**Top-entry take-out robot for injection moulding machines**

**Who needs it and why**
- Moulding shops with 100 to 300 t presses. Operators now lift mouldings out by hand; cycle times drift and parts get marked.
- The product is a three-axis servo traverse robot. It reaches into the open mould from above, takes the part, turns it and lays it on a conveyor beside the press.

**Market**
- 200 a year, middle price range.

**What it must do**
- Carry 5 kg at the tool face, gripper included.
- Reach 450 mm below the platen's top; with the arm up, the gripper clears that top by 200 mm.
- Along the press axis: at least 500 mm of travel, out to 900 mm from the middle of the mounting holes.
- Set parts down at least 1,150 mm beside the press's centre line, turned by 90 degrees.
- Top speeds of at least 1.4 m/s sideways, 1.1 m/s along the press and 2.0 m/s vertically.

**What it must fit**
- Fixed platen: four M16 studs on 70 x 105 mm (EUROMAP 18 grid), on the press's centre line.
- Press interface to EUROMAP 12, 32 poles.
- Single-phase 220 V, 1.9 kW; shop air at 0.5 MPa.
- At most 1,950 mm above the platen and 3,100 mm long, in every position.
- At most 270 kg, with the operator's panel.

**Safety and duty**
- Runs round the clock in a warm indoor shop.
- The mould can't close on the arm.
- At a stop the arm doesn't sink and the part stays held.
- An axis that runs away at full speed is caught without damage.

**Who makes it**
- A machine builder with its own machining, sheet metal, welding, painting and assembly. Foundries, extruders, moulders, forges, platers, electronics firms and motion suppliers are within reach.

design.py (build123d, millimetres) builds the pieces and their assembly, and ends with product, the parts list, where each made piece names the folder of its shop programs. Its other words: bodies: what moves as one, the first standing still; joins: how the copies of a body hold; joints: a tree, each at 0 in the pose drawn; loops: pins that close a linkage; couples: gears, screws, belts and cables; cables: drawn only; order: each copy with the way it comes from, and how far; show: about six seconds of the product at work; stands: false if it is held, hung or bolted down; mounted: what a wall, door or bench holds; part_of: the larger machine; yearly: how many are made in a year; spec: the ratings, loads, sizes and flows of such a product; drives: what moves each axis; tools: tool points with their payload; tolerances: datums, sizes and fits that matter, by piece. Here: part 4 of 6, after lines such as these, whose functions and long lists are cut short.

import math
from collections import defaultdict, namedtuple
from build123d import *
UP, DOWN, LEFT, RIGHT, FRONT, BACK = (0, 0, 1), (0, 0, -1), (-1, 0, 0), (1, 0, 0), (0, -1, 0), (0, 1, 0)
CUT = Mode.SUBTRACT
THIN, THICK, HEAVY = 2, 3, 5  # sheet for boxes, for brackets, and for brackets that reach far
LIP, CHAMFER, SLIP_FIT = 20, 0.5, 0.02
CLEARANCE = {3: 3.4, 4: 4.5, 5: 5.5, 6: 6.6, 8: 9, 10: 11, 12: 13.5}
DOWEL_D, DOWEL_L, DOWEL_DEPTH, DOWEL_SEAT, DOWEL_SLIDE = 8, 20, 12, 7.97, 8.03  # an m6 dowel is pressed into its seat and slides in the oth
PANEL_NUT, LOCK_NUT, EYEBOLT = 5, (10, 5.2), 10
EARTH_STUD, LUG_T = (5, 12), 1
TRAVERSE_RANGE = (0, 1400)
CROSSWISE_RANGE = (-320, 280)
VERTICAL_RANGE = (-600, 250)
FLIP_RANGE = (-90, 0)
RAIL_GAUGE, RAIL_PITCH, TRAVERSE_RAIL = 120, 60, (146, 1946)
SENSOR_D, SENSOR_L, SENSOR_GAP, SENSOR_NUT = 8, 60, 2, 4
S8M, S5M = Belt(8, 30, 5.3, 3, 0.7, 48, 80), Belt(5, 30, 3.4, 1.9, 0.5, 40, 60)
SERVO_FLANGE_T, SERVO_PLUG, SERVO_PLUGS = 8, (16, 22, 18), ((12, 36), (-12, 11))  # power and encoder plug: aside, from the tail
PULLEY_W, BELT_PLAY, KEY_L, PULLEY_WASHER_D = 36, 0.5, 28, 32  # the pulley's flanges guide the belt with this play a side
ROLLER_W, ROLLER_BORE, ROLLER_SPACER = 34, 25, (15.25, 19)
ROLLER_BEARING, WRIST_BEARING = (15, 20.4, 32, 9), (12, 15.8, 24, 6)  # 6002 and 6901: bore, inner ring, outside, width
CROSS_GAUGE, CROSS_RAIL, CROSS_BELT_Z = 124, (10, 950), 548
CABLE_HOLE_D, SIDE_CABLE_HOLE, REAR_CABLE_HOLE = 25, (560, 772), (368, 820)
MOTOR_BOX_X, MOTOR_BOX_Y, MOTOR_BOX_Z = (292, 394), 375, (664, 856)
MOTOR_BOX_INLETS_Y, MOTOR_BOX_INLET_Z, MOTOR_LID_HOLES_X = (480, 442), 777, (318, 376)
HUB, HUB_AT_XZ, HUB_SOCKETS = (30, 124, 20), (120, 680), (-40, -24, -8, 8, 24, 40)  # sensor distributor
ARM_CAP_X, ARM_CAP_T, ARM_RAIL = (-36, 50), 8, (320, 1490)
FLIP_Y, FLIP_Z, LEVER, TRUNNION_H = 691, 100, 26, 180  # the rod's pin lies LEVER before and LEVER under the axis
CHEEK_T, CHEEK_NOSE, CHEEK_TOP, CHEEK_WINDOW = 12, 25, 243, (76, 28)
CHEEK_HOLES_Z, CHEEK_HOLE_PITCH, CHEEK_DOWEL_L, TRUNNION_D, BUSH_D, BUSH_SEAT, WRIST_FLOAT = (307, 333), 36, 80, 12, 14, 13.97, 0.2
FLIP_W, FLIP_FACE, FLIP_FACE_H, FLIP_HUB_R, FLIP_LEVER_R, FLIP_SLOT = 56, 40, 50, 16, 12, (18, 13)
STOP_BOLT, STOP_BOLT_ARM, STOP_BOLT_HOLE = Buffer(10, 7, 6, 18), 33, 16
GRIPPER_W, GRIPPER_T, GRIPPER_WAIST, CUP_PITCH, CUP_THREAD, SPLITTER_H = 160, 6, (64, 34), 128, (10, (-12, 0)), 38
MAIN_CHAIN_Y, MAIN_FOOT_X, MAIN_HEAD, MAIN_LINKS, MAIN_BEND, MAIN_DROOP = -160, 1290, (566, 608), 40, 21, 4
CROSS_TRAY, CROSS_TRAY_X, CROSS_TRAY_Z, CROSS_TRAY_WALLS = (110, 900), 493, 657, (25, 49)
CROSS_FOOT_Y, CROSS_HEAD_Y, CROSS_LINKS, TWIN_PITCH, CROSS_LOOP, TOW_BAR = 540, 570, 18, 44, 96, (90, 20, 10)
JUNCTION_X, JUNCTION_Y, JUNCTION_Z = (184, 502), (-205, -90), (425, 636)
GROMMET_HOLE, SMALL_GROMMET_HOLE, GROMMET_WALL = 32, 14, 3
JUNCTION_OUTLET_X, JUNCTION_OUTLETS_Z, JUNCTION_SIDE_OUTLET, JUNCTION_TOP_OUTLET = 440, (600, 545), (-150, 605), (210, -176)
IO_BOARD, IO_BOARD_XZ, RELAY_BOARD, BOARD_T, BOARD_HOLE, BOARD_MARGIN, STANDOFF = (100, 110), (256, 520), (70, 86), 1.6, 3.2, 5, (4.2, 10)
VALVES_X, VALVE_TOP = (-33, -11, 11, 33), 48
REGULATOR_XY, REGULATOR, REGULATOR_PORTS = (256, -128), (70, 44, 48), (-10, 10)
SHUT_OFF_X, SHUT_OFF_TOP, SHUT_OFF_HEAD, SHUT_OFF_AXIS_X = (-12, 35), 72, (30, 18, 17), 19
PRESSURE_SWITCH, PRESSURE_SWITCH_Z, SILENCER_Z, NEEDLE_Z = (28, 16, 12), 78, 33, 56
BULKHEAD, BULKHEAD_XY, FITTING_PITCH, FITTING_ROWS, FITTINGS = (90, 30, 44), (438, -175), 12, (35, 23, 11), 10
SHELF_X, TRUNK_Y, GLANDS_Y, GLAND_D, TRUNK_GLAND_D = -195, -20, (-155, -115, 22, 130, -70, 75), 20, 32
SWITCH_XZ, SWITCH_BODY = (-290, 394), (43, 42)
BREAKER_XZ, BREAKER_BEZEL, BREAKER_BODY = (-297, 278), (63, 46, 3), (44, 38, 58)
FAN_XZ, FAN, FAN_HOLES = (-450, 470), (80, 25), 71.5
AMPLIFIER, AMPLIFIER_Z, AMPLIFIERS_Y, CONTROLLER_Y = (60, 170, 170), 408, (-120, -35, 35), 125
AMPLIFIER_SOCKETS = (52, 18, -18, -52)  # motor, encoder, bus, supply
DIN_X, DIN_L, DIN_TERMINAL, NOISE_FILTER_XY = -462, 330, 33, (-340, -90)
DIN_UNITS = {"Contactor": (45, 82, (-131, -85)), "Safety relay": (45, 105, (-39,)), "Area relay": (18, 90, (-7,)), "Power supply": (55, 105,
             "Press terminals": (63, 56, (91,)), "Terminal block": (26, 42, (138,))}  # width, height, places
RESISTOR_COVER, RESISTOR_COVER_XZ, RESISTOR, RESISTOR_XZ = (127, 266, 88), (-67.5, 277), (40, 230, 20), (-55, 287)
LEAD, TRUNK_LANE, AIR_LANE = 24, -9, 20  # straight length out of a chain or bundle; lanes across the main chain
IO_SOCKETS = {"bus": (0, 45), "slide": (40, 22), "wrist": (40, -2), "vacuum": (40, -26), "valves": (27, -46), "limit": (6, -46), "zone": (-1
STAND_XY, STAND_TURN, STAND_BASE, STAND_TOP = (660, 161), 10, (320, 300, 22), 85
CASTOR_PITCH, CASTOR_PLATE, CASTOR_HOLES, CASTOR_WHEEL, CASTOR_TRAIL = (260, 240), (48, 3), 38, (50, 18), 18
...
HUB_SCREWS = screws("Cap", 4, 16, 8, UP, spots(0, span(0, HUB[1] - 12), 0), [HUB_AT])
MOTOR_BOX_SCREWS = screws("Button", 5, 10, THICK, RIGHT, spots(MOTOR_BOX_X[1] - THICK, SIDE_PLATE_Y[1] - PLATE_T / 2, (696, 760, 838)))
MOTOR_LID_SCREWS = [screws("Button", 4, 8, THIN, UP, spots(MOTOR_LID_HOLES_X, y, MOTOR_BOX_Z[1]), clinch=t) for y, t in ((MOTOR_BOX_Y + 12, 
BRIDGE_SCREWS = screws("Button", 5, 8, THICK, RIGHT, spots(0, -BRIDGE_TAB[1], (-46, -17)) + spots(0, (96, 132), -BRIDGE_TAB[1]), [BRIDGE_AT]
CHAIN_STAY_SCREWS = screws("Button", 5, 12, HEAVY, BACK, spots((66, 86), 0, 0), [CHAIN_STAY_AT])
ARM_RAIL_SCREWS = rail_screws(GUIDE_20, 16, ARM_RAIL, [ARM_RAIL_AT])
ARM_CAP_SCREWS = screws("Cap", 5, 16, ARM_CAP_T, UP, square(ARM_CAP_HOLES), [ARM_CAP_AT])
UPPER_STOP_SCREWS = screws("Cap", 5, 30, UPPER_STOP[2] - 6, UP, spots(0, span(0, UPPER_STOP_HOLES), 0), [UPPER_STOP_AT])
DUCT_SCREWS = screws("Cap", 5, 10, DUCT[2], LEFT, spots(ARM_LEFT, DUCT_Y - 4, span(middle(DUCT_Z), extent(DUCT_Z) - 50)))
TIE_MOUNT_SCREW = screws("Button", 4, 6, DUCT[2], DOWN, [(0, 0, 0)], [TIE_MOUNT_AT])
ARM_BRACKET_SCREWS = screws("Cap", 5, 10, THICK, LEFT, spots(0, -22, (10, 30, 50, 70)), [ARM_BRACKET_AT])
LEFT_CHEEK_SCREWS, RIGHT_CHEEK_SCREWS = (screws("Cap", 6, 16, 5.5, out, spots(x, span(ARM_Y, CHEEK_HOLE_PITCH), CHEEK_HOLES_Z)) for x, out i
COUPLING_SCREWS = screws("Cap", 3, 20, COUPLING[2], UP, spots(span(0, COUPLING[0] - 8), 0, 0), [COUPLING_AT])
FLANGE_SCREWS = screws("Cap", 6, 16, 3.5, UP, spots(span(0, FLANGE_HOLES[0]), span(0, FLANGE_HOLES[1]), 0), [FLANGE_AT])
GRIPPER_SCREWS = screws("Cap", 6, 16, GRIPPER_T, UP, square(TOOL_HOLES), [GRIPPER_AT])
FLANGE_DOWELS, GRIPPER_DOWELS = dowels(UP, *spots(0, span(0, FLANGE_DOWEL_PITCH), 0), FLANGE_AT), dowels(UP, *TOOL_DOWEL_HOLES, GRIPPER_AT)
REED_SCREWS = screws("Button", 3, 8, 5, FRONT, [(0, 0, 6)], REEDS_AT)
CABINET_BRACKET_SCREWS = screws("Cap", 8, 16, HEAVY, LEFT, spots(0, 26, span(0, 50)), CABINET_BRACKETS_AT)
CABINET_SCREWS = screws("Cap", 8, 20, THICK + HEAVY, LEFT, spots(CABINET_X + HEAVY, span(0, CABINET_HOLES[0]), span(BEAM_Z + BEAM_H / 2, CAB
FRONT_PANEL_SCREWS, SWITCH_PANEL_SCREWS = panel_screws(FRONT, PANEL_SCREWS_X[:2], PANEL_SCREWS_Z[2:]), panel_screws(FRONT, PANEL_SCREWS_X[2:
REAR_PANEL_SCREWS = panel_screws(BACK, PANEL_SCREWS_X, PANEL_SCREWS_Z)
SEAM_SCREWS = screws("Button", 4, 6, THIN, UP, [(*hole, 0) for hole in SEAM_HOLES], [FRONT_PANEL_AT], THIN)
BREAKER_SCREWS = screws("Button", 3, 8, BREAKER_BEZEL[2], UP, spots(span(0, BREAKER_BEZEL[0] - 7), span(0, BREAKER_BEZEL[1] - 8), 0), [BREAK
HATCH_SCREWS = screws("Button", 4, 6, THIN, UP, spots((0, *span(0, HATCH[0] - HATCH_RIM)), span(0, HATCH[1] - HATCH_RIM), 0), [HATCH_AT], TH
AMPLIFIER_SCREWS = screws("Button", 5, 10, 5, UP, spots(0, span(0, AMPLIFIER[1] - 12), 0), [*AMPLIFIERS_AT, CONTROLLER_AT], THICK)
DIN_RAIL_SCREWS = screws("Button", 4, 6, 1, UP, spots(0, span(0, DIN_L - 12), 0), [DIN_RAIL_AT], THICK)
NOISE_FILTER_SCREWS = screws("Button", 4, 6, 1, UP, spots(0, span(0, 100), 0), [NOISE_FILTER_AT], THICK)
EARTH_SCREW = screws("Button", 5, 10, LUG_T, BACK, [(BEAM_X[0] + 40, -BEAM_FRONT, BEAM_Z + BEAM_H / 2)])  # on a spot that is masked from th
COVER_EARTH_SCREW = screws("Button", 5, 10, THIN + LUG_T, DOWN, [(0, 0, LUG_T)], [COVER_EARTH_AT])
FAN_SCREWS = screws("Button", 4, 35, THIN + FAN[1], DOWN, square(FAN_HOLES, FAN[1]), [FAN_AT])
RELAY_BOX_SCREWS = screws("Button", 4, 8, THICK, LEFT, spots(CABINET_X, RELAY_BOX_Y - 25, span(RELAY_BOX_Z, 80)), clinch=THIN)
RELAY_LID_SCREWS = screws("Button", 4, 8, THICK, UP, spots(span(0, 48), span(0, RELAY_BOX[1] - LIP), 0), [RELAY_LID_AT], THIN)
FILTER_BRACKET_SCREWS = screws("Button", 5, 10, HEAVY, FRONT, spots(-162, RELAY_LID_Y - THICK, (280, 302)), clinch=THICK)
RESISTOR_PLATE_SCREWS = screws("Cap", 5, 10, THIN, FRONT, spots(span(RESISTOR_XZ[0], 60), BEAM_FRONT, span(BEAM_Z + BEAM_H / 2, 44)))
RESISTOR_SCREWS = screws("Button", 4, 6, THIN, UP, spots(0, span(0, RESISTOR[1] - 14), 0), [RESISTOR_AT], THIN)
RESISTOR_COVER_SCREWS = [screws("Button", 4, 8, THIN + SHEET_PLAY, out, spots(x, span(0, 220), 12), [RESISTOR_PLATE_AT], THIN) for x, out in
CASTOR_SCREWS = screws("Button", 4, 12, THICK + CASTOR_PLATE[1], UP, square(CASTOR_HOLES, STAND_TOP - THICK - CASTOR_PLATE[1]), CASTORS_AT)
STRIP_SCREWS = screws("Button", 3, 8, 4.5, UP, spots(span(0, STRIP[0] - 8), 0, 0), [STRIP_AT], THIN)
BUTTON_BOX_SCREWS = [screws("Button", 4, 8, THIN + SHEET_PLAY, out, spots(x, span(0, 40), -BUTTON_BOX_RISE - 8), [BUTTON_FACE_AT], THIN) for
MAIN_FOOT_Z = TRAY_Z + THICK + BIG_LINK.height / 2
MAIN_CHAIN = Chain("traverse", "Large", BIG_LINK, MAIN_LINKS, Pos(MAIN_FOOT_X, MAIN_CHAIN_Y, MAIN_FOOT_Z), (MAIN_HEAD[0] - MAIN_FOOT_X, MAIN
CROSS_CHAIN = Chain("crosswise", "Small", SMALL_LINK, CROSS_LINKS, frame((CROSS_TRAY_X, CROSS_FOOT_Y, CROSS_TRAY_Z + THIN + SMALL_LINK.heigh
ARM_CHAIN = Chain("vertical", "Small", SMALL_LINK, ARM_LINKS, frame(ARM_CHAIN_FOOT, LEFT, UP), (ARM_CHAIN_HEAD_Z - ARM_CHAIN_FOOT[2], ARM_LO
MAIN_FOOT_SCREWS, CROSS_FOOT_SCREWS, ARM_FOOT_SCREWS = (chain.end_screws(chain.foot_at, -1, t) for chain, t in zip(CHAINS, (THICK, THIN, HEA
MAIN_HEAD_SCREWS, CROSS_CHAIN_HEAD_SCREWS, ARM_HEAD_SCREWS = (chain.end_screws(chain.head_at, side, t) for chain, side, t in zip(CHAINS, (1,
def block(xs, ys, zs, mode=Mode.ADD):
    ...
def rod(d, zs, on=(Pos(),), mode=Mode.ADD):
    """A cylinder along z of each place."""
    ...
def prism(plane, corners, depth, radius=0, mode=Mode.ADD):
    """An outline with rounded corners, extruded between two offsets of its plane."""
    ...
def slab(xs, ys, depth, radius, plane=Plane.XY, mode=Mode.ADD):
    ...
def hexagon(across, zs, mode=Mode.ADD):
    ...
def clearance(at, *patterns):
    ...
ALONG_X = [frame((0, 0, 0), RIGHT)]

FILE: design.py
def make_din_unit(name):
    width, height, _ = DIN_UNITS[name]
    side = [(17.5, 7.5), (17.5, 6.5), (16.9, 6.5), (18, 3), (42, 3), (42, height - 16), (23, height - 16), (23, height)]
    with BuildPart() as unit:
        prism(Plane.XZ, side + [(-x, z) for x, z in side[::-1]], span(0, width))
        rod(5, (-4, 0), [Pos(p) for p in spots(span(0, 2 * DIN_TERMINAL), span(0, width - 9), height - 16)], CUT)
    return unit.part


def make_breaker():
    (width, height, t), (inner_w, inner_h, depth) = BREAKER_BEZEL, BREAKER_BODY
    with BuildPart() as breaker:
        slab(span(0, width), span(0, height), (0, t), 2)
        slab(span(0, inner_w), span(0, inner_h), (-depth, 0), 1)
        slab((-12, 10), span(0, 14), (1, t), 1, mode=CUT)
        slab((-8, 0), span(0, 12), (1, t + 10), 2)  # handle
        rod(6, (t, t + 2), [Pos(17, 8)])  # test button
        clearance(BREAKER_AT, BREAKER_SCREWS)
    return breaker.part


def make_noise_filter():
    with BuildPart() as unit:
        block(span(0, 50), span(0, 112), (0, 1))
        slab(span(0, 50), span(0, 86), (1, 40), 4)
        clearance(NOISE_FILTER_AT, NOISE_FILTER_SCREWS)
    return unit.part


def make_earth_lug():
    with BuildPart() as lug:
        rod(11, (0, LUG_T))
        block((-16, 0), span(0, 5), (0, LUG_T))
        block((-16, -8), span(0, 5), (0, 5))
        Hole(CLEARANCE[5] / 2)
    return lug.part


def make_braking_resistor():
    width, length, height = RESISTOR
    with BuildPart() as resistor:
        block(span(0, width), span(0, length), (0, THIN))
        block(span(0, width), span(0, length - 30), (0, height))
        for x in (-12, -4, 4, 12):
            block(span(x, 3), span(0, length), (height - 3, height), CUT)
        clearance(RESISTOR_AT, RESISTOR_SCREWS)
    return resistor.part


def make_fan():
    side, depth = FAN
    with BuildPart() as fan:
        slab(span(0, side), span(0, side), (0, depth), 4)
        Hole(side / 2 - 2)
        rod(32, (2, depth))
        with Locations((0, 0, depth / 2)), PolarLocations(side / 4 + 6.5, 7):
            Box(24, 18, 1.5, rotation=(50, 0, 0))
        clearance(FAN_AT, FAN_SCREWS)
    return fan.part


def make_panel_switch(thread, bezel, head, height):
    """A switch that a nut holds in a panel, whose face is z = 0."""
    with BuildPart() as switch:
        rod(head, (height - 10, height))
        fillet(switch.edges().sort_by(Axis.Z)[-1], 3)
        rod(bezel, (0, 4))
        rod(thread - 3, (-36, height - 10))
        rod(thread, (-12, 0))
    return switch.part


def make_main_switch():
    """The contact body, which screws onto its knob's bush behind the panel."""
    side, depth = SWITCH_BODY
    with BuildPart() as body:
        slab(span(0, side), span(0, side), (-depth, 0), 5)
        rod(STOP_BUTTON_D, (-12, 0), mode=CUT)
        rod(STOP_BUTTON_D - 2.5, (-36, 0), mode=CUT)
    return body.part


def make_proximity_sensor():
    with BuildPart() as sensor:
        rod(SENSOR_D, (0, SENSOR_L - 8))
        rod(6, (0, SENSOR_L))
    return sensor.part


def make_sensor_hub():
    with BuildPart() as hub:
        slab(span(0, HUB[0]), span(0, HUB[1]), (0, 8), 4)
        rod(12, (8, HUB[2]), [Pos(0, y) for y in HUB_SOCKETS])
        clearance(HUB_AT, HUB_SCREWS)
    return hub.part


def make_terminal_strip():
    length, width, height = STRIP
    with BuildPart() as strip:
        block(span(0, length), span(0, width), (0, STRIP_SCREWS.grip))
        with Locations((0, 0, height / 2)), GridLocations(STRIP_PITCH, 0, STRIP_WAYS, 1):
            Box(STRIP_PITCH - 1, width, height)
        clearance(STRIP_AT, STRIP_SCREWS)
    return strip.part


def make_grommet(t, hole=GROMMET_HOLE):
    with BuildPart() as grommet:
        rod(hole + 5, (0, 2))
        rod(hole, (-t, 0))
        rod(hole + 2, (-t - 1.5, -t))
        Hole(hole / 2 - GROMMET_WALL)
    return grommet.part


def make_cable_gland(d):
    with BuildPart() as gland:
        rod(d + 3, (0, d + 4))
        fillet(gland.edges().sort_by(Axis.Z)[-1], 4)
        hexagon(d + 4, (0, 5))
        rod(d, (-10, 0))
        Hole((d - 7) / 2)
    return gland.part


def make_round_plug(d, length, cable):
    with BuildPart() as plug:
        rod(0.55 * d, (0, length / 2))
        rod(0.85 * d, (0.35 * length, length))
        rod(d, (0.7 * length, length))
        rod(0.7 * d, (0.85 * length, length), mode=CUT)
        Hole(cable / 2)
        rod(2.5, (0.7 * length, length), PolarLocations(d / 2 + 0.4, 16).locations, CUT)
    return plug.part


def make_pendant():
    """The rear shell, with its hand grip, enabling switch and cable boot."""
    (width, length, height), (seam, back) = PENDANT, PENDANT_SHELLS
    face = Plane(PENDANT_FACE)
    with BuildPart() as shell:
        slab(span(0, width - 2), span(0, length - 2), (-back, -seam), 17, face)
        fillet(shell.faces().sort_by(Axis.Z)[0].edges(), 14)
        prism(Plane.XZ, [(-50, 0), (50, 0), (70, height - 2 * seam), (-70, height - 2 * seam)], span(0, length - 40), 8)
        slab((-20, 40), (22, 38), (-68, 0), 5, Plane.YZ)
        rod(16, (-14, 4), [PENDANT_BOOT])
        rod(12, (4, 12), [PENDANT_BOOT])
    return shell.part


def make_pendant_front():
    """The front shell: a sloping chin with the card slot's flap, the screen's bevelled well, ribbed thumb rests, key switch and the stop button's collar."""
    (width, length, _), seam, (chin, fall) = PENDANT, PENDANT_SHELLS[0], PENDANT_CHIN
    with BuildPart() as shell:
        slab(span(0, width), span(0, length), (-seam, 0), 18)
        fillet(shell.edges().group_by(Axis.Z)[-1], 4)
        prism(Plane.YZ, [(-length / 2, -fall), (chin - length / 2, 0), (-length / 2, 0)], span(0, width), mode=CUT)
        slab(PENDANT_FLAP, (8 - length / 2, chin + 2 - length / 2), (-fall, 1), 2)
        with BuildSketch():
            with Locations((0, PENDANT_SCREEN_Y)):
                Rectangle(*less(PENDANT_SCREEN, -2 * PENDANT_BEZEL))
        extrude(amount=-PENDANT_BEZEL, taper=45, mode=CUT)
        block(span(0, PENDANT_SCREEN[0]), span(PENDANT_SCREEN_Y, PENDANT_SCREEN[1]), (-PENDANT_BEZEL - 2, 0), CUT)
        with Locations((0, PENDANT_SCREEN_Y)), GridLocations(width - 19, 14, 2, 6):
            Box(7, 3, 2)
        rod(34, (-2, 2), [Pos(PENDANT_STOP)])
        rod(18, (-2, 2), [Pos(PENDANT_KEY)])
    return shell.part


def make_pendant_key():
    with BuildPart() as key:
        rod(14, (0, 3))
        slab(span(0, 12), (1, 9), span(0, 3), 1.5, Plane.XZ)
    return key.part


def make_pendant_screen():
    with BuildPart() as screen:
        block(span(0, PENDANT_SCREEN[0]), span(PENDANT_SCREEN_Y, PENDANT_SCREEN[1]), (-PENDANT_BEZEL - 2, -PENDANT_BEZEL))
    return screen.part


def make_pendant_stop():
    with BuildPart() as button:
        rod(30, (5, 14))
        fillet(button.edges().sort_by(Axis.Z)[-1], 5)
        rod(20, (0, 5))
    return button.part


def make_castor_fork():
    top, axle, width, (side, t) = STAND_TOP - THICK, CASTOR_WHEEL[0] / 2, span(0, CASTOR_WHEEL[1] + 6), CASTOR_PLATE
    with BuildPart() as fork:
        slab(span(0, side), span(0, side), (top - t, top), 4)
        rod(30, (top - 16, top - t))
        prism(Plane.XZ, [(14, top - 16), (-20, top - 16), (-CASTOR_TRAIL - 9, axle - 7), (-CASTOR_TRAIL + 7, axle - 7)], width)
        block((-50, 20), span(0, CASTOR_WHEEL[1] + 0.4), (0, top - 22), CUT)
        rod(8, width, [frame((-CASTOR_TRAIL, 0, axle), BACK)])
        prism(Plane.XZ, [(-18, top - 17), (-18, top - 20), (-24, top - 29), (-48, top - 36), (-48, top - 33), (-26, top - 27)], span(0, 16))  # brake pedal
        clearance(CASTORS_AT[0], CASTOR_SCREWS)
    return fork.part


def make_castor_wheel():
    with BuildPart() as wheel:
        Cylinder(CASTOR_WHEEL[0] / 2, CASTOR_WHEEL[1])
        fillet(wheel.edges().filter_by(GeomType.CIRCLE), 5)
        Hole(4.05)
    return wheel.part


# ---------------------------------------------------------------- order of assembly, which also places every copy
copies, bodies, joins, joints, couples, loops, fasteners = defaultdict(list), defaultdict(list, frame=[]), [], [], [], [], {}


def copy(body, piece, at):
    copies[piece].append(at)
    bodies[body].append(f"{piece}-{len(copies[piece])}")
    return bodies[body][-1]


def hinge(name, on, at, axis=UP, **more):
    joints.append({"name": name, "type": "hinge", "on": on, "moves": name, "at": at.position, "axis": way(at, axis), **more})


class Bench:
    """The steps that build one group, most of whose pieces belong to one body."""

    def __init__(self, name, body):
        self.name, self.body, self.steps = name, body, []

    def step(self, names, side, travel=400):
        self.steps.append({"put": names, **({"from": side, "travel": travel} if self.steps else {})})
        return names

    def put(self, piece, places, side=UP, travel=400, body=None):
        return self.step([copy(body or self.body, piece, at) for at in (places if isinstance(places, list) else [places])], side, travel)

    def unit(self, pieces, side=UP, travel=400):
        """The parts of one bought unit: (piece, place) or (piece, place, body)."""
        return self.step([copy(body[0] if body else self.body, piece, at) for piece, at, *body in pieces], side, travel)

    def screw(self, *patterns, travel=25):
        for s in patterns:
            piece = f"{s.head} screw M{s.d}x{s.length}"
            fasteners[piece] = {"bought": f"{'ISO4762' if s.head == 'Cap' else 'ISO7380'} M{s.d}x{s.length}"}
            self.put(piece, [at * Pos(0, 0, s.grip) for at in s.places], way(s.places[0]), s.length + travel)

    def nuts(self, d, places, kind="Nyloc", travel=30):
        fasteners[f"{kind} nut M{d}"] = {"bought": f"{'ISO10511' if kind == 'Nyloc' else 'CLINCH'} M{d}"}
        return self.put(f"{kind} nut M{d}", places, way(places[0]), travel)

    def bolt(self, pattern):
        self.screw(pattern)
        self.nuts(pattern.d, [at * Rot(180, 0, 0) for at in pattern.places])

    def sheet(self, piece, at, *patterns, under_lips=None):
        """A sheet piece with its clinch nuts; those under a box's lips go in by the middle of its mouth."""
        name, = self.put(piece, at)
        for s in patterns:
            seats = [hole * frame((0, 0, -s.clinch), DOWN) for hole in s.places]
            for batch in ([[seat] for seat in seats] if s is under_lips else [seats]):
                joins.extend([nut, name, "press"] for nut in self.nuts(s.d, batch, "Clinch", LIP))
                if s is under_lips:
                    inward = point(at, 0, 0, (at.inverse() * batch[0]).position.Z) - batch[0].position
                    self.steps[-1] = {"put": self.steps[-1]["put"], "path": [way(batch[0]) * LIP, inward, way(at) * 3 * LIP]}
        return name

    def earth(self, sheet, t, *places):
        """A stud, ring terminal and nut on a spot that is masked from the coat."""
        joins.extend([stud, sheet, "press"] for stud in self.put("Earth stud", [at * Pos(0, 0, -t) for at in places], way(places[0], DOWN), 20))
        self.put("Earth lug", list(places), way(places[0]), 20)
        self.nuts(EARTH_STUD[0], [at * Pos(0, 0, LUG_T) for at in places])

    def pin(self, host, *pairs):
        for pair in pairs:
            for piece, at in zip(("Dowel", "Diamond pin"), pair):
                joins.append([*self.put(piece, at * Pos(0, 0, -DOWEL_L / 2), way(at), 30), *host, "press"])

    def weld(self, piece, places, side, *to):
        names = self.put(piece, places, side)
        joins.extend([name, other, "weld"] for name in names for other in to)
        return names

    def lay(self, names):
        self.steps.append({"put": names, "in_place": "threaded"})

    def take(self, other, side, travel=500):
        self.steps.append({"group": other.name, "steps": other.steps})
        self.steps.append({"put": ["@" + other.name], "from": side, "travel": travel})

    def grommets(self, places, piece="Grommet"):
        for at in places:
            self.put(piece, at, way(at), 10)

    def stops(self, places):
        self.put("Stop block", places, way(places[0]))
        self.screw(stop_screws(places))
        for at in places:
            self.put("Buffer", at * STOP_BUFFER, way(at, RIGHT), 12)

    def sensors(self, places, nut_at, travel=60):
        self.put("Proximity sensor", places, way(places[0]), travel)
        self.put("Sensor nut", [at * Pos(0, 0, nut_at) for at in places], way(places[0]), travel)

    def board(self, piece, at, pattern, box):
        posts = self.put("Standoff", [hole * Pos(0, 0, -STANDOFF[1]) for hole in pattern.places], way(at, DOWN), 20)
        joins.extend([post, box, "press"] for post in posts)
        self.put(piece, at, way(at))
        self.screw(pattern)

    def switches(self, piece, places, nut):
        self.put(piece, places, way(places[0]), 60)
        self.put(nut, [at * Pos(0, 0, -THIN - PANEL_NUT) for at in places], way(places[0], DOWN), 45)


def build_sheet(piece, body, at, *patterns):
    bench = Bench(piece.lower(), body)
    bench.sheet(piece, at, *patterns)
    return bench


def build_drive(drive):
    """Plate, rollers, reducer, pulley and servo of one axis."""
    name, axis, outward, inward = drive.name, drive.name.lower(), way(drive.at), way(drive.at, DOWN)
    bench = Bench(f"{axis} drive", drive.carrier)
    plate = bench.put(f"{name} drive plate", drive.at)
    if drive is TRAVERSE:
        bench.pin(plate, TRAVERSE_PLATE_DOWELS)
        bench.put("Drive bracket", DRIVE_BRACKET_AT, BACK)
        bench.screw(TRAVERSE_PLATE_SCREWS)
    bench.unit([(f"{name} reducer", drive.at), (f"{name} reducer output", drive.at, f"{axis} pulley"), (f"{name} reducer input", drive.motor, f"{axis} rotor")], outward)
    bench.screw(drive.reducer_screws)
    bench.put("Roller pin", drive.pins, inward)
    bench.screw(drive.pin_screws)
    for k, at in enumerate(drive.pins, 1):
        roller, centre = Bench(f"{axis} roller {k}", f"{axis} roller {k}"), at * Pos(0, 0, PIN_SHOULDER + ROLLER_W / 2)
        shell, = roller.put("Large roller" if drive.belt is S8M else "Roller", centre)
        for z, side in ((-ROLLER_W / 2, outward), (ROLLER_W / 2 - ROLLER_BEARING[3], inward)):
            outer, _ = roller.unit([("Roller bearing outer ring", centre * Pos(0, 0, z)), ("Roller bearing inner ring", centre * Pos(0, 0, z), drive.carrier)], side, 20)
            joins.append([outer, shell, "press"])
            if side is outward:
                roller.put("Roller spacer", centre, inward, 40, drive.carrier)
        bench.take(roller, inward, 60)
        bench.put("Circlip", at * Pos(0, 0, PIN_SHOULDER + ROLLER_W), inward, 10)
        hinge(roller.body, drive.carrier, centre)
    bench.put("Small key" if drive is CROSSWISE else "Large key", drive.pulley, way(drive.at, BACK), 20, f"{axis} pulley")
    bench.put(drive.wheel, drive.pulley, inward, 60, f"{axis} pulley")
    bench.body = f"{axis} pulley"
    bench.put("Pulley washer", drive.pulley * Pos(0, 0, -PULLEY_W / 2 - THICK), inward, 20)
    bench.screw(drive.pulley_screw)
    bench.body = drive.carrier
    bench.unit([(f"{name} servo", drive.motor), (f"{name} servo rotor", drive.motor, f"{axis} rotor")], outward)
    bench.screw(drive.motor_screws)
    hinge(f"{axis} pulley", drive.carrier, drive.at)
    hinge(f"{axis} rotor", drive.carrier, drive.motor)
    degrees_a_mm = 360 / (drive.teeth * drive.belt.pitch)
    couples.append({"follows": f"{axis} pulley", "drive": axis, "ratio": degrees_a_mm, "between": [f"{drive.wheel}-1", f"{name} belt-1"]})
    couples.append({"follows": f"{axis} rotor", "drive": f"{axis} pulley", "ratio": drive.reducer.ratio * (-1 if drive.reducer.offset else 1), "between": [f"{name} reducer input-1", f"{name} reducer output-1"], "unit": True})
    return bench


def thread_belt(bench, drive):
    bench.body, outward, kind = drive.base, way(drive.run), "Coarse" if drive.belt is S8M else "Fine"
    bench.put(f"{kind} belt grip", drive.run, outward, 20)
    bench.put(f"{kind} belt anchor", drive.anchor, outward, 20)
    bench.lay([copy(drive.base, f"{drive.name} belt", drive.run), copy(drive.carrier, f"{drive.name} belt bight", drive.pulley)])
    bench.put("Belt cap", [at * Pos(drive.belt.grip / 2, 0, land_height(drive.belt)) for at in (drive.run, drive.anchor)], outward, 20)
    bench.screw(drive.anchor_screws, drive.cap_screws)
    bench.put("Lock nut", drive.adjuster.places, outward, 20)
    bench.screw(drive.adjuster, drive.grip_screws)


def fit_guard(bench, drive):
    bench.body, inward = drive.carrier, way(drive.at, DOWN)
    bench.put("Guard post", drive.guard_posts, inward, 20)
    bench.put(f"{drive.name} belt guard", drive.guard, UP if drive is TRAVERSE else inward, 200)
    bench.screw(drive.guard_screws)


def lay_chain(bench, chain, foot_screws, *head_screws):
    bench.body = on = chain.fixed
    bench.lay([copy(on, f"{chain.size} chain foot", at) for at in chain.abreast(chain.foot_at)])
    bench.screw(foot_screws)
    for body, place, turn in zip(chain.bodies, chain.places, chain.turns(0)):
        bench.lay([copy(body, f"{chain.size} chain link", at) for at in chain.abreast(place)])
        hinge(body, on, chain.pivot(place), FRONT, range=[-turn - (on != chain.fixed), chain.link.fold - turn], limp=True)
        on = body
    bench.body = chain.moving
    bench.lay([copy(chain.moving, chain.head_piece, at) for at in chain.abreast(chain.head_at)])
    bench.screw(*head_screws)
    loops.append({"between": [on, chain.moving], "at": chain.pivot(chain.head_at).position, "axis": way(chain.head_at, FRONT)})


def build_base():
    robot = Bench("robot", "frame")
    foot = robot.put("Spacer foot", SPACER_FOOT_AT)  # MAG fillet welds throughout
    webs = robot.weld("Spacer web", SPACER_WEBS_AT[:2], UP, *foot) + robot.weld("Spacer web", SPACER_WEBS_AT[2:], UP, *foot)
    robot.pin(robot.weld("Spacer head", SPACER_HEAD_AT, UP, *webs), SPACER_DOWELS)
    pedestal = Bench("pedestal", "frame")
    foot = pedestal.put("Pedestal foot", PEDESTAL_FOOT_AT)
    tube = pedestal.weld("Pedestal tube", PEDESTAL_TUBE_AT, UP, *foot)
    saddle = pedestal.weld("Pedestal saddle", SADDLE_AT, UP, *tube)
    pedestal.weld("Pedestal gusset", GUSSET_AT, RIGHT, *tube, *saddle)
    pedestal.pin(saddle, SADDLE_DOWELS)
    robot.take(pedestal, UP)
    robot.screw(SPACER_SCREWS)
    robot.put("Beam", BEAM_AT)
    robot.screw(SADDLE_SCREWS)
    robot.put("Traverse rail", TRAVERSE_RAILS_AT)
    robot.screw(TRAVERSE_RAIL_SCREWS)
    robot.put("Large guide block", TRAVERSE_BLOCKS_AT, RIGHT, extent(TRAVERSE_RAIL), "carriage")
    for piece, at, side, pattern in (("Beam end plate", END_PLATE_AT, LEFT, END_PLATE_SCREWS), ("Beam cap", BEAM_CAP_AT, RIGHT, BEAM_CAP_SCREWS), ("End stop", RED_STOPS_AT, UP, RED_STOP_SCREWS),
                                     ("Sensor dog", DOGS_AT, FRONT, DOG_SCREWS), ("Zone dog", ZONE_DOG_AT, FRONT, ZONE_DOG_SCREWS), ("Tray bracket", TRAY_BRACKETS_AT, DOWN, TRAY_BRACKET_SCREWS),
                                     ("Earth lug", EARTH_SCREW.places, BACK, EARTH_SCREW)):
        robot.put(piece, at, side)
        robot.screw(pattern)
    robot.put("Chain tray", TRAY_AT, FRONT)
    robot.bolt(TRAY_SCREWS)
    plate = build_sheet("Resistor plate", "frame", RESISTOR_PLATE_AT, RESISTOR_SCREWS, *RESISTOR_COVER_SCREWS)
    plate.grommets([RESISTOR_INLET_AT], "Small grommet")
    plate.earth("Resistor plate-1", THIN, RESISTOR_EARTH_AT)
    robot.take(plate, FRONT)
    robot.screw(RESISTOR_PLATE_SCREWS)
    robot.put("Braking resistor", RESISTOR_AT, FRONT)
    robot.screw(RESISTOR_SCREWS)
    cover = build_sheet("Resistor cover", "frame", RESISTOR_COVER_AT)
    cover.put("Earth lug", COVER_EARTH_AT, BACK, 20)
    cover.bolt(COVER_EARTH_SCREW)
    robot.take(cover, FRONT)
    robot.screw(*RESISTOR_COVER_SCREWS)
    return robot

def build_carriage():
    bench = Bench("carriage", "carriage")
    casting = bench.put("Carriage", CARRIAGE_AT)
    bench.pin(casting, PLINTH_DOWELS, DRIVE_BRACKET_DOWELS)
    for at in CARRIAGE_BUFFERS_AT:
        bench.put("Large buffer", at, way(at), 20)
    for piece, at, side, pattern in (("Crosswise arm", CROSS_ARM_AT, UP, PLINTH_SCREWS), ("Crosswise head plate", CROSS_HEAD_AT, FRONT, CROSS_HEAD_SCREWS),
                                     ("Crosswise tray bracket", CROSS_BRACKETS_AT, RIGHT, CROSS_BRACKET_SCREWS), ("Head cleat", CLEAT_AT, UP, CLEAT_SCREWS)):
        bench.put(piece, at, side)
        bench.screw(pattern)
    bench.screw(CLEAT_FOOT_SCREWS)
    bench.put("Crosswise tray", CROSS_TRAY_AT)
    bench.bolt(CROSS_TRAY_SCREWS)
    bench.put("Crosswise rail", CROSS_RAILS_AT, LEFT)
    bench.screw(CROSS_RAIL_SCREWS)
    bench.put("Small guide block", CROSS_BLOCKS_AT, BACK, extent(CROSS_RAIL), "slide")
    bench.put("Crosswise tail plate", CROSS_TAIL_AT, BACK)
    bench.screw(CROSS_TAIL_SCREWS)
    bench.stops(CROSS_STOPS_AT)
    bench.take(build_drive(TRAVERSE), UP)
    bench.screw(DRIVE_BRACKET_SCREWS)
    return bench


def build_slide():
    bench = Bench("slide", "slide")
    bench.pin(bench.put("Slide side plate", SIDE_PLATE_AT), CROSSWISE_PLATE_DOWELS, FACE_PLATE_DOWELS, VERTICAL_PLATE_DOWELS)
    bench.sensors(CROSS_SENSORS_AT, CROSS_SENSORS_AT[0].position.X - SIDE_X[0])
    bench.put("Slide face plate", FACE_PLATE_AT, LEFT)
    bench.screw(FACE_PLATE_SCREWS)
    bench.take(build_drive(VERTICAL), RIGHT)
    bench.screw(VERTICAL_PLATE_SCREWS)
    bench.put("Anvil", ANVIL_AT, BACK)
    bench.screw(ANVIL_SCREWS)
    bench.put("Buffer", ANVIL_BUFFER_AT, UP, 12)
    bench.take(build_arm(), BACK)
    bench.screw(ARM_BLOCK_SCREWS)
    bench.take(build_drive(CROSSWISE), LEFT)
    bench.screw(CROSSWISE_PLATE_SCREWS)
    return bench


def build_arm():
    bench = Bench("vertical arm", "arm")
    arm = bench.put("Vertical arm", ARM_AT)
    joins.extend([pin, *arm, "press"] for pin in bench.put("Cheek dowel", [at * Pos(0, 0, -CHEEK_DOWEL_L / 2) for at in CHEEK_DOWELS_AT], RIGHT))
    bench.put("Vertical rail", ARM_RAIL_AT, FRONT)
    bench.screw(ARM_RAIL_SCREWS)
    bench.put("Small guide block", ARM_BLOCKS_AT, UP, extent(ARM_RAIL), "slide")
    bench.stops([LOWER_STOP_AT])
    for piece, at, side, pattern in (("Arm cap", ARM_CAP_AT, UP, ARM_CAP_SCREWS), ("Tube duct", DUCT_AT, LEFT, DUCT_SCREWS), ("Tie mount", TIE_MOUNT_AT, UP, TIE_MOUNT_SCREW),
                                     ("Arm chain bracket", ARM_BRACKET_AT, LEFT, ARM_BRACKET_SCREWS), ("Upper stop", UPPER_STOP_AT, FRONT, UPPER_STOP_SCREWS)):
        bench.put(piece, at, side)
        bench.screw(pattern)
    return bench


def build_cheek(hand, at, outward):
    bench, s = Bench(f"{hand.lower()} cheek", "arm"), outward[0]
    cheek = bench.put(f"{hand} wrist cheek", at)
    joins.append([*bench.put("Trunnion bush", at * frame((0, -LEVER, TRUNNION_H), outward), (-s, 0, 0), 20), *cheek, "press"])
    for bolt in STOP_BOLTS:
        seat = at * Pos(s * CHEEK_T / 2, 0, 0) * bolt
        bench.put("Lock nut", seat, way(bolt), 20)
        bench.put("Stop bolt", seat * Pos(0, 0, FLIP_FACE - CHEEK_NOSE - STOP_BOLT.length), way(bolt), 30)
    return bench


def fit_wrist(robot):
    robot.body = "arm"
    robot.take(build_cheek("Right", RIGHT_CHEEK_AT, RIGHT), RIGHT, 60)
    robot.screw(RIGHT_CHEEK_SCREWS)
    crank = Bench("flip", "flip")
    bracket = crank.put("Flip bracket", FLIP_AT)
    shaft = crank.put("Flip shaft", FLIP_AT * ALONG_X[0], LEFT)
    joins.append([*shaft, *bracket, "press"])
    for at, side in ((RIGHT_CHEEK_AT, RIGHT), (LEFT_CHEEK_AT, LEFT)):
        inner, _ = crank.unit([("Wrist bearing inner ring", at * frame((0, 0, 0), side)), ("Wrist bearing outer ring", at * frame((0, 0, 0), side), "arm")], side, 20)
        joins.append([inner, *shaft, "press"])
    crank.pin(bracket, FLANGE_DOWELS)
    crank.unit([("Flip cylinder", CYLINDER_AT, "cylinder"), ("Flip rod", CYLINDER_AT, "rod")], FRONT)
    joins.append([*crank.put("Rod pin", ROD_PIN_AT, LEFT), *bracket, "press"])
    crank.body = "cylinder"
    crank.put("Reed switch", REEDS_AT, FRONT)
    crank.screw(REED_SCREWS)
    robot.take(crank, LEFT, 100)
    robot.take(build_cheek("Left", LEFT_CHEEK_AT, LEFT), LEFT, 60)
    robot.screw(LEFT_CHEEK_SCREWS)
    robot.put("Tool coupling", COUPLING_AT, LEFT)
    robot.screw(COUPLING_SCREWS)
    robot.body, flange = "flip", Bench("tool flange", "flip")
    flange.pin(flange.put("Tool flange", FLANGE_AT), GRIPPER_DOWELS)
    robot.take(flange, BACK)
    robot.screw(FLANGE_SCREWS)
    robot.put("Gripper plate", GRIPPER_AT, BACK)
    robot.screw(GRIPPER_SCREWS)
    for at in CUPS_AT:
        robot.unit([("Cup stem", at), ("Suction cup", at)], BACK)
    robot.put("Cup nut", [at * frame((0, 0, -GRIPPER_T), DOWN) for at in CUPS_AT], FRONT, 20)
    robot.put("Vacuum splitter", SPLITTER_AT, BACK)


def build_junction_box():
    bench = Bench("junction box", "carriage")
    box = bench.sheet("Junction box", JUNCTION_AT, JUNCTION_LID_SCREWS, REGULATOR_SCREWS, BULKHEAD_SCREWS, under_lips=JUNCTION_LID_SCREWS)
    bench.earth(box, THIN, JUNCTION_EARTH_AT)
    bench.grommets(JUNCTION_GROMMETS_AT)
    bench.grommets([AIR_INLET_AT], "Small grommet")
    for at in TRAVERSE_SENSORS_AT:
        floor = JUNCTION_Z[0] - at.position.Z
        bench.sensors([at], floor + THIN)
        bench.put("Sensor nut", at * Pos(0, 0, floor - SENSOR_NUT), DOWN, 50)
    bench.board("IO board", IO_BOARD_AT, IO_BOARD_SCREWS, box)
    for piece, at, side, pattern in (("Valve manifold", VALVES_AT, FRONT, VALVE_SCREWS), ("Ejector", EJECTOR_AT, FRONT, EJECTOR_SCREWS), ("Fitting plate", BULKHEAD_AT, UP, BULKHEAD_SCREWS)):
        bench.put(piece, at, side)
        bench.screw(pattern)
    bench.put("Chain shelf", CHAIN_SHELF_AT, RIGHT)
    bench.bolt(CHAIN_SHELF_SCREWS)
    bench.put("Tube fitting", [BULKHEAD_AT * at for at in FITTING_HOLES[:FITTINGS]], FRONT, 20)
    bench.put("Fitting nut", [BULKHEAD_AT * at * frame((0, 0, -THIN), DOWN) for at in FITTING_HOLES[:FITTINGS]], BACK, 20)
    bench.unit([("Regulator", REGULATOR_AT), ("Regulator knob", REGULATOR_AT * frame((-REGULATOR[0] / 2, 0, 33), LEFT)), ("Pressure switch", PRESSURE_SWITCH_AT),
                ("Shut off head", SHUT_OFF_AT), ("Shut off lever", SHUT_OFF_AT * Pos(0, 0, SHUT_OFF_HEAD[2])), ("Silencer", SILENCER_AT), ("Needle valve", NEEDLE_AT)])
    bench.screw(REGULATOR_SCREWS)
    bench.put("Gauge", REGULATOR_AT * REGULATOR_GAUGE, FRONT, 20)
    return bench


def fit_cabinet(robot):
    robot.body = "frame"
    robot.put("Cabinet bracket", CABINET_BRACKETS_AT, LEFT)
    robot.screw(CABINET_BRACKET_SCREWS)
    chassis = Bench("chassis", "frame")
    floor = chassis.sheet("Cabinet chassis", CABINET_AT, FRONT_PANEL_SCREWS, SWITCH_PANEL_SCREWS, REAR_PANEL_SCREWS, AMPLIFIER_SCREWS, DIN_RAIL_SCREWS, NOISE_FILTER_SCREWS)
    chassis.earth(floor, THICK, *CHASSIS_EARTHS_AT)
    for piece, nut, places in (("Cable gland", "Gland nut", GLANDS_AT), ("Trunk gland", "Trunk gland nut", [TRUNK_GLAND_AT])):
        chassis.put(piece, places, DOWN, 30)
        chassis.put(nut, [at * Pos(0, 0, -THICK - PANEL_NUT) for at in places], UP, 20)
    relays = Bench("relay box", "frame")
    relays.board("Relay board", RELAY_BOARD_AT, RELAY_BOARD_SCREWS, relays.sheet("Relay box", RELAY_BOX_AT, RELAY_BOX_SCREWS, RELAY_LID_SCREWS, under_lips=RELAY_LID_SCREWS))
    chassis.take(relays, RIGHT)
    chassis.screw(RELAY_BOX_SCREWS)
    chassis.grommets([RELAY_PORT_AT * frame((0, 0, -THICK), DOWN)], "Port grommet")
    for piece, at, pattern in (("Noise filter", NOISE_FILTER_AT, NOISE_FILTER_SCREWS), ("DIN rail", DIN_RAIL_AT, DIN_RAIL_SCREWS)):
        chassis.put(piece, at)
        chassis.screw(pattern)
    panel = Bench("switch panel", "frame")
    panel.earth(panel.sheet("Switch panel", FRONT_PANEL_AT, BREAKER_SCREWS), THIN, PANEL_EARTH_AT)
    panel.put("Breaker", BREAKER_AT, FRONT, 80)
    panel.screw(BREAKER_SCREWS)
    panel.put("Main switch knob", SWITCH_AT, FRONT, 60)
    panel.put("Main switch", SWITCH_AT * Pos(0, 0, -THIN), BACK, 60)
    chassis.take(panel, FRONT)
    chassis.screw(SWITCH_PANEL_SCREWS)
    robot.take(chassis, LEFT)
    robot.bolt(CABINET_SCREWS)
    robot.put("Servo amplifier", AMPLIFIERS_AT, LEFT)
    robot.put("Controller", CONTROLLER_AT, LEFT)
    robot.screw(AMPLIFIER_SCREWS)
    for piece, (_, _, places) in DIN_UNITS.items():
        joins.extend([unit, "DIN rail-1", "snap"] for unit in robot.put(piece, [DIN_RAIL_AT * Pos(0, y, 0) for y in places]))
    hood = Bench("hood", "frame")
    wrap = hood.sheet("Cabinet hood", CABINET_AT, HATCH_SCREWS)
    hood.weld("Cabinet front panel", FRONT_PANEL_AT, FRONT, wrap)  # TIG corner welds, ground flush
    hood.earth(*hood.weld("Cabinet rear panel", REAR_PANEL_AT, BACK, wrap), THIN, HOOD_EARTH_AT)
    hood.put("Fan", FAN_AT, FRONT, 40)
    hood.bolt(FAN_SCREWS)
    hood.take(build_sheet("Seam strip", "frame", SEAM_STRIP_AT, SEAM_SCREWS), BACK, 60)
    hood.screw(SEAM_SCREWS)
    robot.take(hood, UP)
    robot.screw(FRONT_PANEL_SCREWS, REAR_PANEL_SCREWS)
    hatch = Bench("hatch", "frame")
    hatch.earth(hatch.sheet("Cabinet hatch", HATCH_AT), THIN, HATCH_EARTH_AT)
    robot.take(hatch, LEFT)
    robot.screw(HATCH_SCREWS)
    robot.take(build_sheet("Relay box lid", "frame", RELAY_LID_AT, FILTER_BRACKET_SCREWS), FRONT)
    robot.screw(RELAY_LID_SCREWS)
    robot.put("Filter bracket", FILTER_AT, FRONT)
    robot.screw(FILTER_BRACKET_SCREWS)
    body, _, knob = robot.unit([("Filter regulator", FILTER_AT), ("Filter bowl", FILTER_AT), ("Filter knob", FILTER_AT * Pos(0, 0, 14))], DOWN, 70)
    joins.append([knob, body, "snap"])
    robot.put("Filter nut", FILTER_AT * Pos(0, 0, HEAVY), UP, 70)
    robot.put("Gauge", FILTER_AT * FILTER_GAUGE, FRONT, 20)


def build_stand():
    bench = Bench("stand", "stand")
    base = bench.put("Stand base", STAND_BASE_AT)
    bench.weld("Stand weight", STAND_WEIGHT_AT, DOWN, *base)
    plate = bench.weld("Cradle plate", CRADLE_PLATE_AT, UP, *bench.weld("Stand post", STAND_POST_AT, UP, *base))
    cradle = bench.sheet("Pendant cradle", CRADLE_AT, STRIP_SCREWS)
    joins.append([cradle, *plate, "weld"])
    for at in CASTORS_AT:
        bench.unit([("Castor fork", at), ("Castor wheel", at * frame((-CASTOR_TRAIL, 0, CASTOR_WHEEL[0] / 2), BACK))], DOWN, 60)
    bench.bolt(CASTOR_SCREWS)
    bench.put("Cable gland", CRADLE_GLANDS_AT, way(CRADLE_AT, DOWN), 30)
    bench.put("Gland nut", [at * Pos(0, 0, -THIN - PANEL_NUT) for at in CRADLE_GLANDS_AT], way(CRADLE_AT), 20)
    bench.put("Terminal strip", STRIP_AT, way(CRADLE_AT))
    bench.screw(STRIP_SCREWS)
    buttons = build_sheet("Button box", "stand", BUTTON_BOX_AT, *BUTTON_BOX_SCREWS)
    buttons.switches("Push button", BUTTONS_AT[:-1], "Small panel nut")
    buttons.switches("Start button", BUTTONS_AT[-1:], "Small panel nut")
    buttons.switches("Stop button", [STOP_BUTTON_AT], "Large panel nut")
    bench.take(buttons, way(CRADLE_AT))
    bench.screw(*BUTTON_BOX_SCREWS)
    pendant = bench.unit([("Pendant", PENDANT_AT), ("Pendant front", PENDANT_FACE_AT), ("Pendant screen", PENDANT_FACE_AT),
                          ("Pendant stop", PENDANT_FACE_AT * Pos(*PENDANT_STOP, 2)), ("Pendant key", PENDANT_FACE_AT * Pos(*PENDANT_KEY, 2))], way(CRADLE_AT))
    joins.append([pendant[0], cradle, "rests"])
    return bench

def build_robot():
    robot = build_base()
    robot.body = "carriage"
    robot.take(build_carriage(), UP)
    robot.screw(CARRIAGE_SCREWS)
    robot.body = "slide"
    robot.take(build_slide(), LEFT, 700)
    robot.screw(SIDE_PLATE_SCREWS, travel=500)
    for at in VERTICAL_SENSORS_AT:
        robot.sensors([at], at.position.Y - FACE_Y[0], travel=42)
    robot.put("Sensor hub", HUB_AT, LEFT)
    robot.screw(HUB_SCREWS)
    robot.put("Cover post", POSTS_AT, FRONT, 30)
    for drive in DRIVES:
        thread_belt(robot, drive)
        fit_guard(robot, drive)
    fit_wrist(robot)
    robot.body = "carriage"
    robot.screw(GUARD_TAB_SCREWS)
    robot.take(build_junction_box(), FRONT)
    robot.screw(JUNCTION_SCREWS)
    robot.body = "slide"
    robot.put("Chain stay", CHAIN_STAY_AT, BACK)
    robot.screw(CHAIN_STAY_SCREWS)
    box = build_sheet("Motor box", "slide", MOTOR_BOX_AT, MOTOR_LID_SCREWS[0], BRIDGE_SCREWS)
    box.grommets(MOTOR_BOX_GROMMETS_AT, "Motor box grommet")
    box.put("Chain bridge", BRIDGE_AT, RIGHT)
    box.screw(BRIDGE_SCREWS)
    robot.take(box, UP)
    robot.screw(MOTOR_BOX_SCREWS)
    lay_chain(robot, MAIN_CHAIN, MAIN_FOOT_SCREWS, MAIN_HEAD_SCREWS)
    lay_chain(robot, ARM_CHAIN, ARM_FOOT_SCREWS, ARM_HEAD_SCREWS)
    lay_chain(robot, CROSS_CHAIN, CROSS_FOOT_SCREWS)
    robot.put("Tow bar", TOW_BAR_AT, RIGHT, 150)
    robot.screw(CROSS_CHAIN_HEAD_SCREWS)
    lid = Bench("motor box lid", "slide")
    lid.put("Motor box lid", MOTOR_LID_AT)
    lid.grommets([MOTOR_LID_GROMMET_AT])
    robot.take(lid, UP)
    robot.screw(*MOTOR_LID_SCREWS)
    robot.put("Slide cover", SLIDE_COVER_AT, LEFT)
    robot.screw(SLIDE_COVER_SCREWS)
    robot.body = "carriage"
    robot.put("Junction lid", JUNCTION_LID_AT, FRONT)
    robot.screw(JUNCTION_LID_SCREWS)
    fit_cabinet(robot)
    robot.put("Mains plug", MAINS_PLUG_AT, BACK)
    for piece, at, side in (("Press plug", PRESS_PLUG_AT, FRONT), ("Conveyor plug", CONVEYOR_PLUG_AT, FRONT), ("Hose plug", HOSE_PLUG_AT, way(HOSE_PLUG_AT, DOWN))):
        robot.put(piece, at, side, 100, piece.lower())
        hinge(piece.lower(), "frame", at, slack=True)
    robot.take(build_stand(), RIGHT, STAND_AWAY)
    return robot.steps


for axis_name, carrier, rider, runner, along, stroke in (("traverse", "frame", "carriage", TRAVERSE_BLOCKS_AT[0], RIGHT, TRAVERSE_RANGE), ("crosswise", "carriage", "slide", CROSS_BLOCKS_AT[0], BACK, CROSSWISE_RANGE),
                                                         ("vertical", "slide", "arm", ARM_BLOCKS_AT[0], UP, VERTICAL_RANGE)):
    joints.append({"name": axis_name, "type": "slide", "on": carrier, "moves": rider, "at": point(runner, 0, 0, 10), "axis": along, "range": stroke})
hinge("flip", "arm", FLIP_AT, RIGHT, range=FLIP_RANGE)
hinge("cylinder", "arm", CYLINDER_AT, RIGHT, range=[-4, 1])
joints.append({"name": "rod", "type": "slide", "on": "cylinder", "moves": "rod", "at": point(CYLINDER_AT, 0, 0, -110), "axis": UP, "range": [-0.5, 2 * LEVER + 0.5]})
# The stand rolls any way on its castors, on the shop floor below the platen, and only its cable ties it to the robot
joints.append({"name": "stand", "type": "slide", "on": "frame", "moves": "stand", "at": STAND_AT.position, "axis": RIGHT, "range": [0, STAND_AWAY], "loose": True})
loops.append({"between": ["rod", "flip"], "at": point(FLIP_AT, 0, -LEVER, -LEVER), "axis": RIGHT})
order = build_robot()


# ---------------------------------------------------------------- cables and air tubes
def rounded_path(body, corners, radius):
    """Points and directions along a line of corners, each rounded as far as radius and its neighbours allow."""
    corners = [Vector(c) for c in corners]
    legs = [b - a for a, b in zip(corners, corners[1:])]
    needs = [0, *(math.tan(math.radians(a.get_angle(b)) / 2) + 0.01 for a, b in zip(legs, legs[1:])), 0]
    room = [leg.length / (a + b + 0.01) for leg, a, b in zip(legs, needs, needs[1:])]
    path = [[body, corners[0], legs[0].normalized()]]
    for k in range(1, len(legs)):
        reach = needs[k] * min(radius, room[k - 1], room[k])
        path += [[body, corners[k] + leg.normalized() * reach * s, leg.normalized()] for leg, s in ((legs[k - 1], -1), (legs[k], 1))]
    return path + [[body, corners[-1], legs[-1].normalized()]]


def route(*parts, radius=45):
    """Joins paths (lists) by stretches (a body and its corners), which leave and meet them in line."""
    path = []
    for k, part in enumerate(parts):
        if isinstance(part, tuple):
            before = [path[-1][1], path[-1][1] + path[-1][2] * LEAD] if path else []
            after = [parts[k + 1][0][1] - parts[k + 1][0][2] * LEAD, parts[k + 1][0][1]] if k + 1 < len(parts) else []
            part = rounded_path(part[0], before + list(part[1:]) + after, radius)
        path += part
    return [a for a, b in zip(path, path[1:]) if (a[1] - b[1]).length > 2] + path[-1:]


def through(chain, y=0):
    places = [(chain.fixed, chain.foot_at, 0), *((body, at, chain.link.pitch / 2) for body, at in zip(chain.bodies, chain.places)), (chain.moving, chain.head_at, chain.link.end)]
    return [[body, point(at, x, y, 0), way(at, RIGHT)] for body, at, x in places]


def strand(path, k, pitch=7.2):
    """Strand k of a bundle of seven: 0 is its core."""
    last, out = path[0][2], []
    side = last.cross(Vector(0.2, 1, 0.1)).cross(last).normalized()
    for body, at, along in path:
        side, last = side - (last + along) * (side.dot(along) / (1 + last.dot(along))), along
        out.append([body, at + side.rotate(Axis((0, 0, 0), along), 60 * k) * pitch * bool(k), along])
    return out


def wire(d, finish, *parts, radius=45):
    cables.append({"d": d, "finish": finish, "through": route(*parts, radius=radius)})


def socket(at, x, y, z, side=UP, lead=25):
    """Two corners that lead square into a terminal."""
    return [point(at, x, y, z) + way(at, side) * lead, point(at, x, y, z)]


def amplifier_socket(k, row):
    return socket([*AMPLIFIERS_AT, CONTROLLER_AT][k], 0, AMPLIFIER_SOCKETS[row], AMPLIFIER[2], lead=30 + 14 * row)


def din_terminal(name, side, pole, k=0):
    width, height, places = DIN_UNITS[name]
    return socket(DIN_RAIL_AT, side * DIN_TERMINAL, places[k] + pole * (width - 9) / 2, height - 16, lead=134 - height)


def servo_plug(drive, k, side=BACK):
    (x, z), servo = SERVO_PLUGS[k], drive.servo
    face = (servo.flange / 2 + SERVO_PLUG[1], servo.length - z) if side == BACK else (servo.flange / 2 + 14, servo.length - z - SERVO_PLUG[2] / 2)
    return socket(drive.motor, x, *face, side)


def io_terminal(name):
    return socket(IO_BOARD_AT, *IO_SOCKETS[name], BOARD_T, lead=40)


def hub_socket(k):
    return socket(HUB_AT, 0, HUB_SOCKETS[k], HUB[2])


def earth_lug(at):
    return socket(at, -12, 0, 5)


def gland(k):
    return [point(GLANDS_AT[k], 0, 0, z) for z in (-55, -12, 26, 75)]


def wire_axes():
    """From the amplifiers and the controller through the chains to motors, encoders and the I/O board."""
    lane, level = MAIN_CHAIN_Y + TRUNK_LANE, MAIN_HEAD[1]
    trunk = route(("frame", (-330, TRUNK_Y, 550), (SHELF_X, TRUNK_Y, 550), (SHELF_X, TRUNK_Y, 440), (-185, -150, 400), (-155, -194, 352), (-20, -194, 322), (110, lane, 292), (260, lane, MAIN_FOOT_Z), (440, lane, MAIN_FOOT_Z)))
    trunk = route(trunk, ("frame", (520, lane, MAIN_FOOT_Z), (720, lane, 325), (1020, lane, MAIN_FOOT_Z)), through(MAIN_CHAIN, TRUNK_LANE), radius=400)
    onward = crosswise_run(0)
    tails = [[("carriage", (300, JUNCTION_SIDE_OUTLET[0] + s, level), (140, JUNCTION_SIDE_OUTLET[0] + s, JUNCTION_SIDE_OUTLET[1]), (116, -180 + 3 * s, 525), *servo_plug(TRAVERSE, k))] for k, s in enumerate((4, -4))]
    tails += [[("carriage", (JUNCTION_OUTLET_X, -150, level)), strand(onward, 1 + k), ("slide", (345, MOTOR_BOX_INLETS_Y[0] + s, 782), (325, SIDE_CABLE_HOLE[0] + s, SIDE_CABLE_HOLE[1]), (225, SIDE_CABLE_HOLE[0] + s, SIDE_CABLE_HOLE[1]), (100, 545, 755), (95, 505, 745), *servo_plug(CROSSWISE, k))] for k, s in enumerate((4, -4))]
    tails += [[("carriage", (JUNCTION_OUTLET_X, -150, level)), strand(onward, 4 + k), ("slide", *servo_plug(VERTICAL, k, DOWN))] for k in range(2)]
    for k, tail in enumerate(tails):
        outside, plug = amplifier_socket(k // 2, k % 2)
        wire(7, JACKET, ("frame", plug, outside, (outside.X, outside.Y, 550)), strand(trunk, k + 1), *tail)
    outside, plug = amplifier_socket(3, 0)
    wire(7, JACKET, ("frame", plug, outside, (outside.X, outside.Y, 550)), strand(trunk, 0), ("carriage", (340, -170, 575), *io_terminal("bus")))
    wire(3, EARTH, ("frame", *din_terminal("Terminal block", 1, 1)[::-1], (-425, 80, 330), (-425, 80, 550)), strand(trunk, 0.5, 10.2), ("carriage", (464, -165, 560), *earth_lug(JUNCTION_EARTH_AT)))
    wire(5, GREEN, ("carriage", *io_terminal("slide")[::-1], (400, -150, 585)), strand(onward, 0),
         ("slide", (345, MOTOR_BOX_INLETS_Y[0], 776), (325, SIDE_CABLE_HOLE[0], SIDE_CABLE_HOLE[1] - 5), (220, SIDE_CABLE_HOLE[0], SIDE_CABLE_HOLE[1] - 5), (150, 535, 740), *hub_socket(5)))


def crosswise_run(k):
    """From the back of the junction box through one of the twin chains into the motor box."""
    x, z, floor = span(CROSS_TRAY_X, TWIN_PITCH)[k], JUNCTION_OUTLETS_Z[k], CROSS_CHAIN.at.position.Z
    return route(("carriage", (JUNCTION_OUTLET_X, JUNCTION_Y[1] - 6, z), (JUNCTION_OUTLET_X, -50, z), (x, 30, 610), (x, 110, floor + 18), (x, 220, floor)), through(CROSS_CHAIN, CROSS_TRAY_X - x),
                 ("slide", (x, MOTOR_BOX_INLETS_Y[k], MOTOR_BOX_INLET_Z), (MOTOR_BOX_X[1] - 6, MOTOR_BOX_INLETS_Y[k], MOTOR_BOX_INLET_Z)))


def wire_sensors():
    for at, name in zip(TRAVERSE_SENSORS_AT, ("home", "zone", "limit")):
        wire(3, JACKET, ("carriage", *socket(at, 0, 0, SENSOR_L, lead=10)[::-1], (at.position.X, -122, 461), (min(at.position.X, 312) - 12, -122, 461), *io_terminal(name)))
    for k, at in enumerate(CROSS_SENSORS_AT):
        wire(3, JACKET, ("slide", *socket(at, 0, 0, SENSOR_L, lead=75)[::-1], (HUB_AT_XZ[0], 525, 620), *hub_socket(k)))
    for k, at in enumerate(VERTICAL_SENSORS_AT):
        wire(3, JACKET, ("slide", *socket(at, 0, 0, SENSOR_L)[::-1], *hub_socket(4 - k)))
    top = JUNCTION_TOP_OUTLET
    wire(5, YELLOW, ("carriage", *io_terminal("pressure")[::-1], (top[0] - 9, top[1], 590), (top[0] - 9, top[1], 650), (122, -168, 668), (124, -178, 700), (185, -192, 708), (250, -192, 704), *socket(REGULATOR_AT, 9, 2 - REGULATOR[1] / 2, REGULATOR[2] + 13, FRONT, 22)))
    wire(3, JACKET, ("carriage", *io_terminal("pressure")[::-1], (top[0] - 6, top[1] + 6, 590), (top[0] - 6, top[1] + 6, 655), (122, -160, 671), (126, -148, 701), *socket(PRESSURE_SWITCH_AT, -PRESSURE_SWITCH[0], 0, 0, LEFT)))
    wire(5, GREY, ("carriage", *io_terminal("valves")[::-1], *socket(VALVES_AT, VALVES_X[0] - 9, 0, 35, LEFT)))
    wire(3, GREY, ("carriage", *io_terminal("vacuum")[::-1], *socket(EJECTOR_AT, 0, 24, VALVE_TOP)))
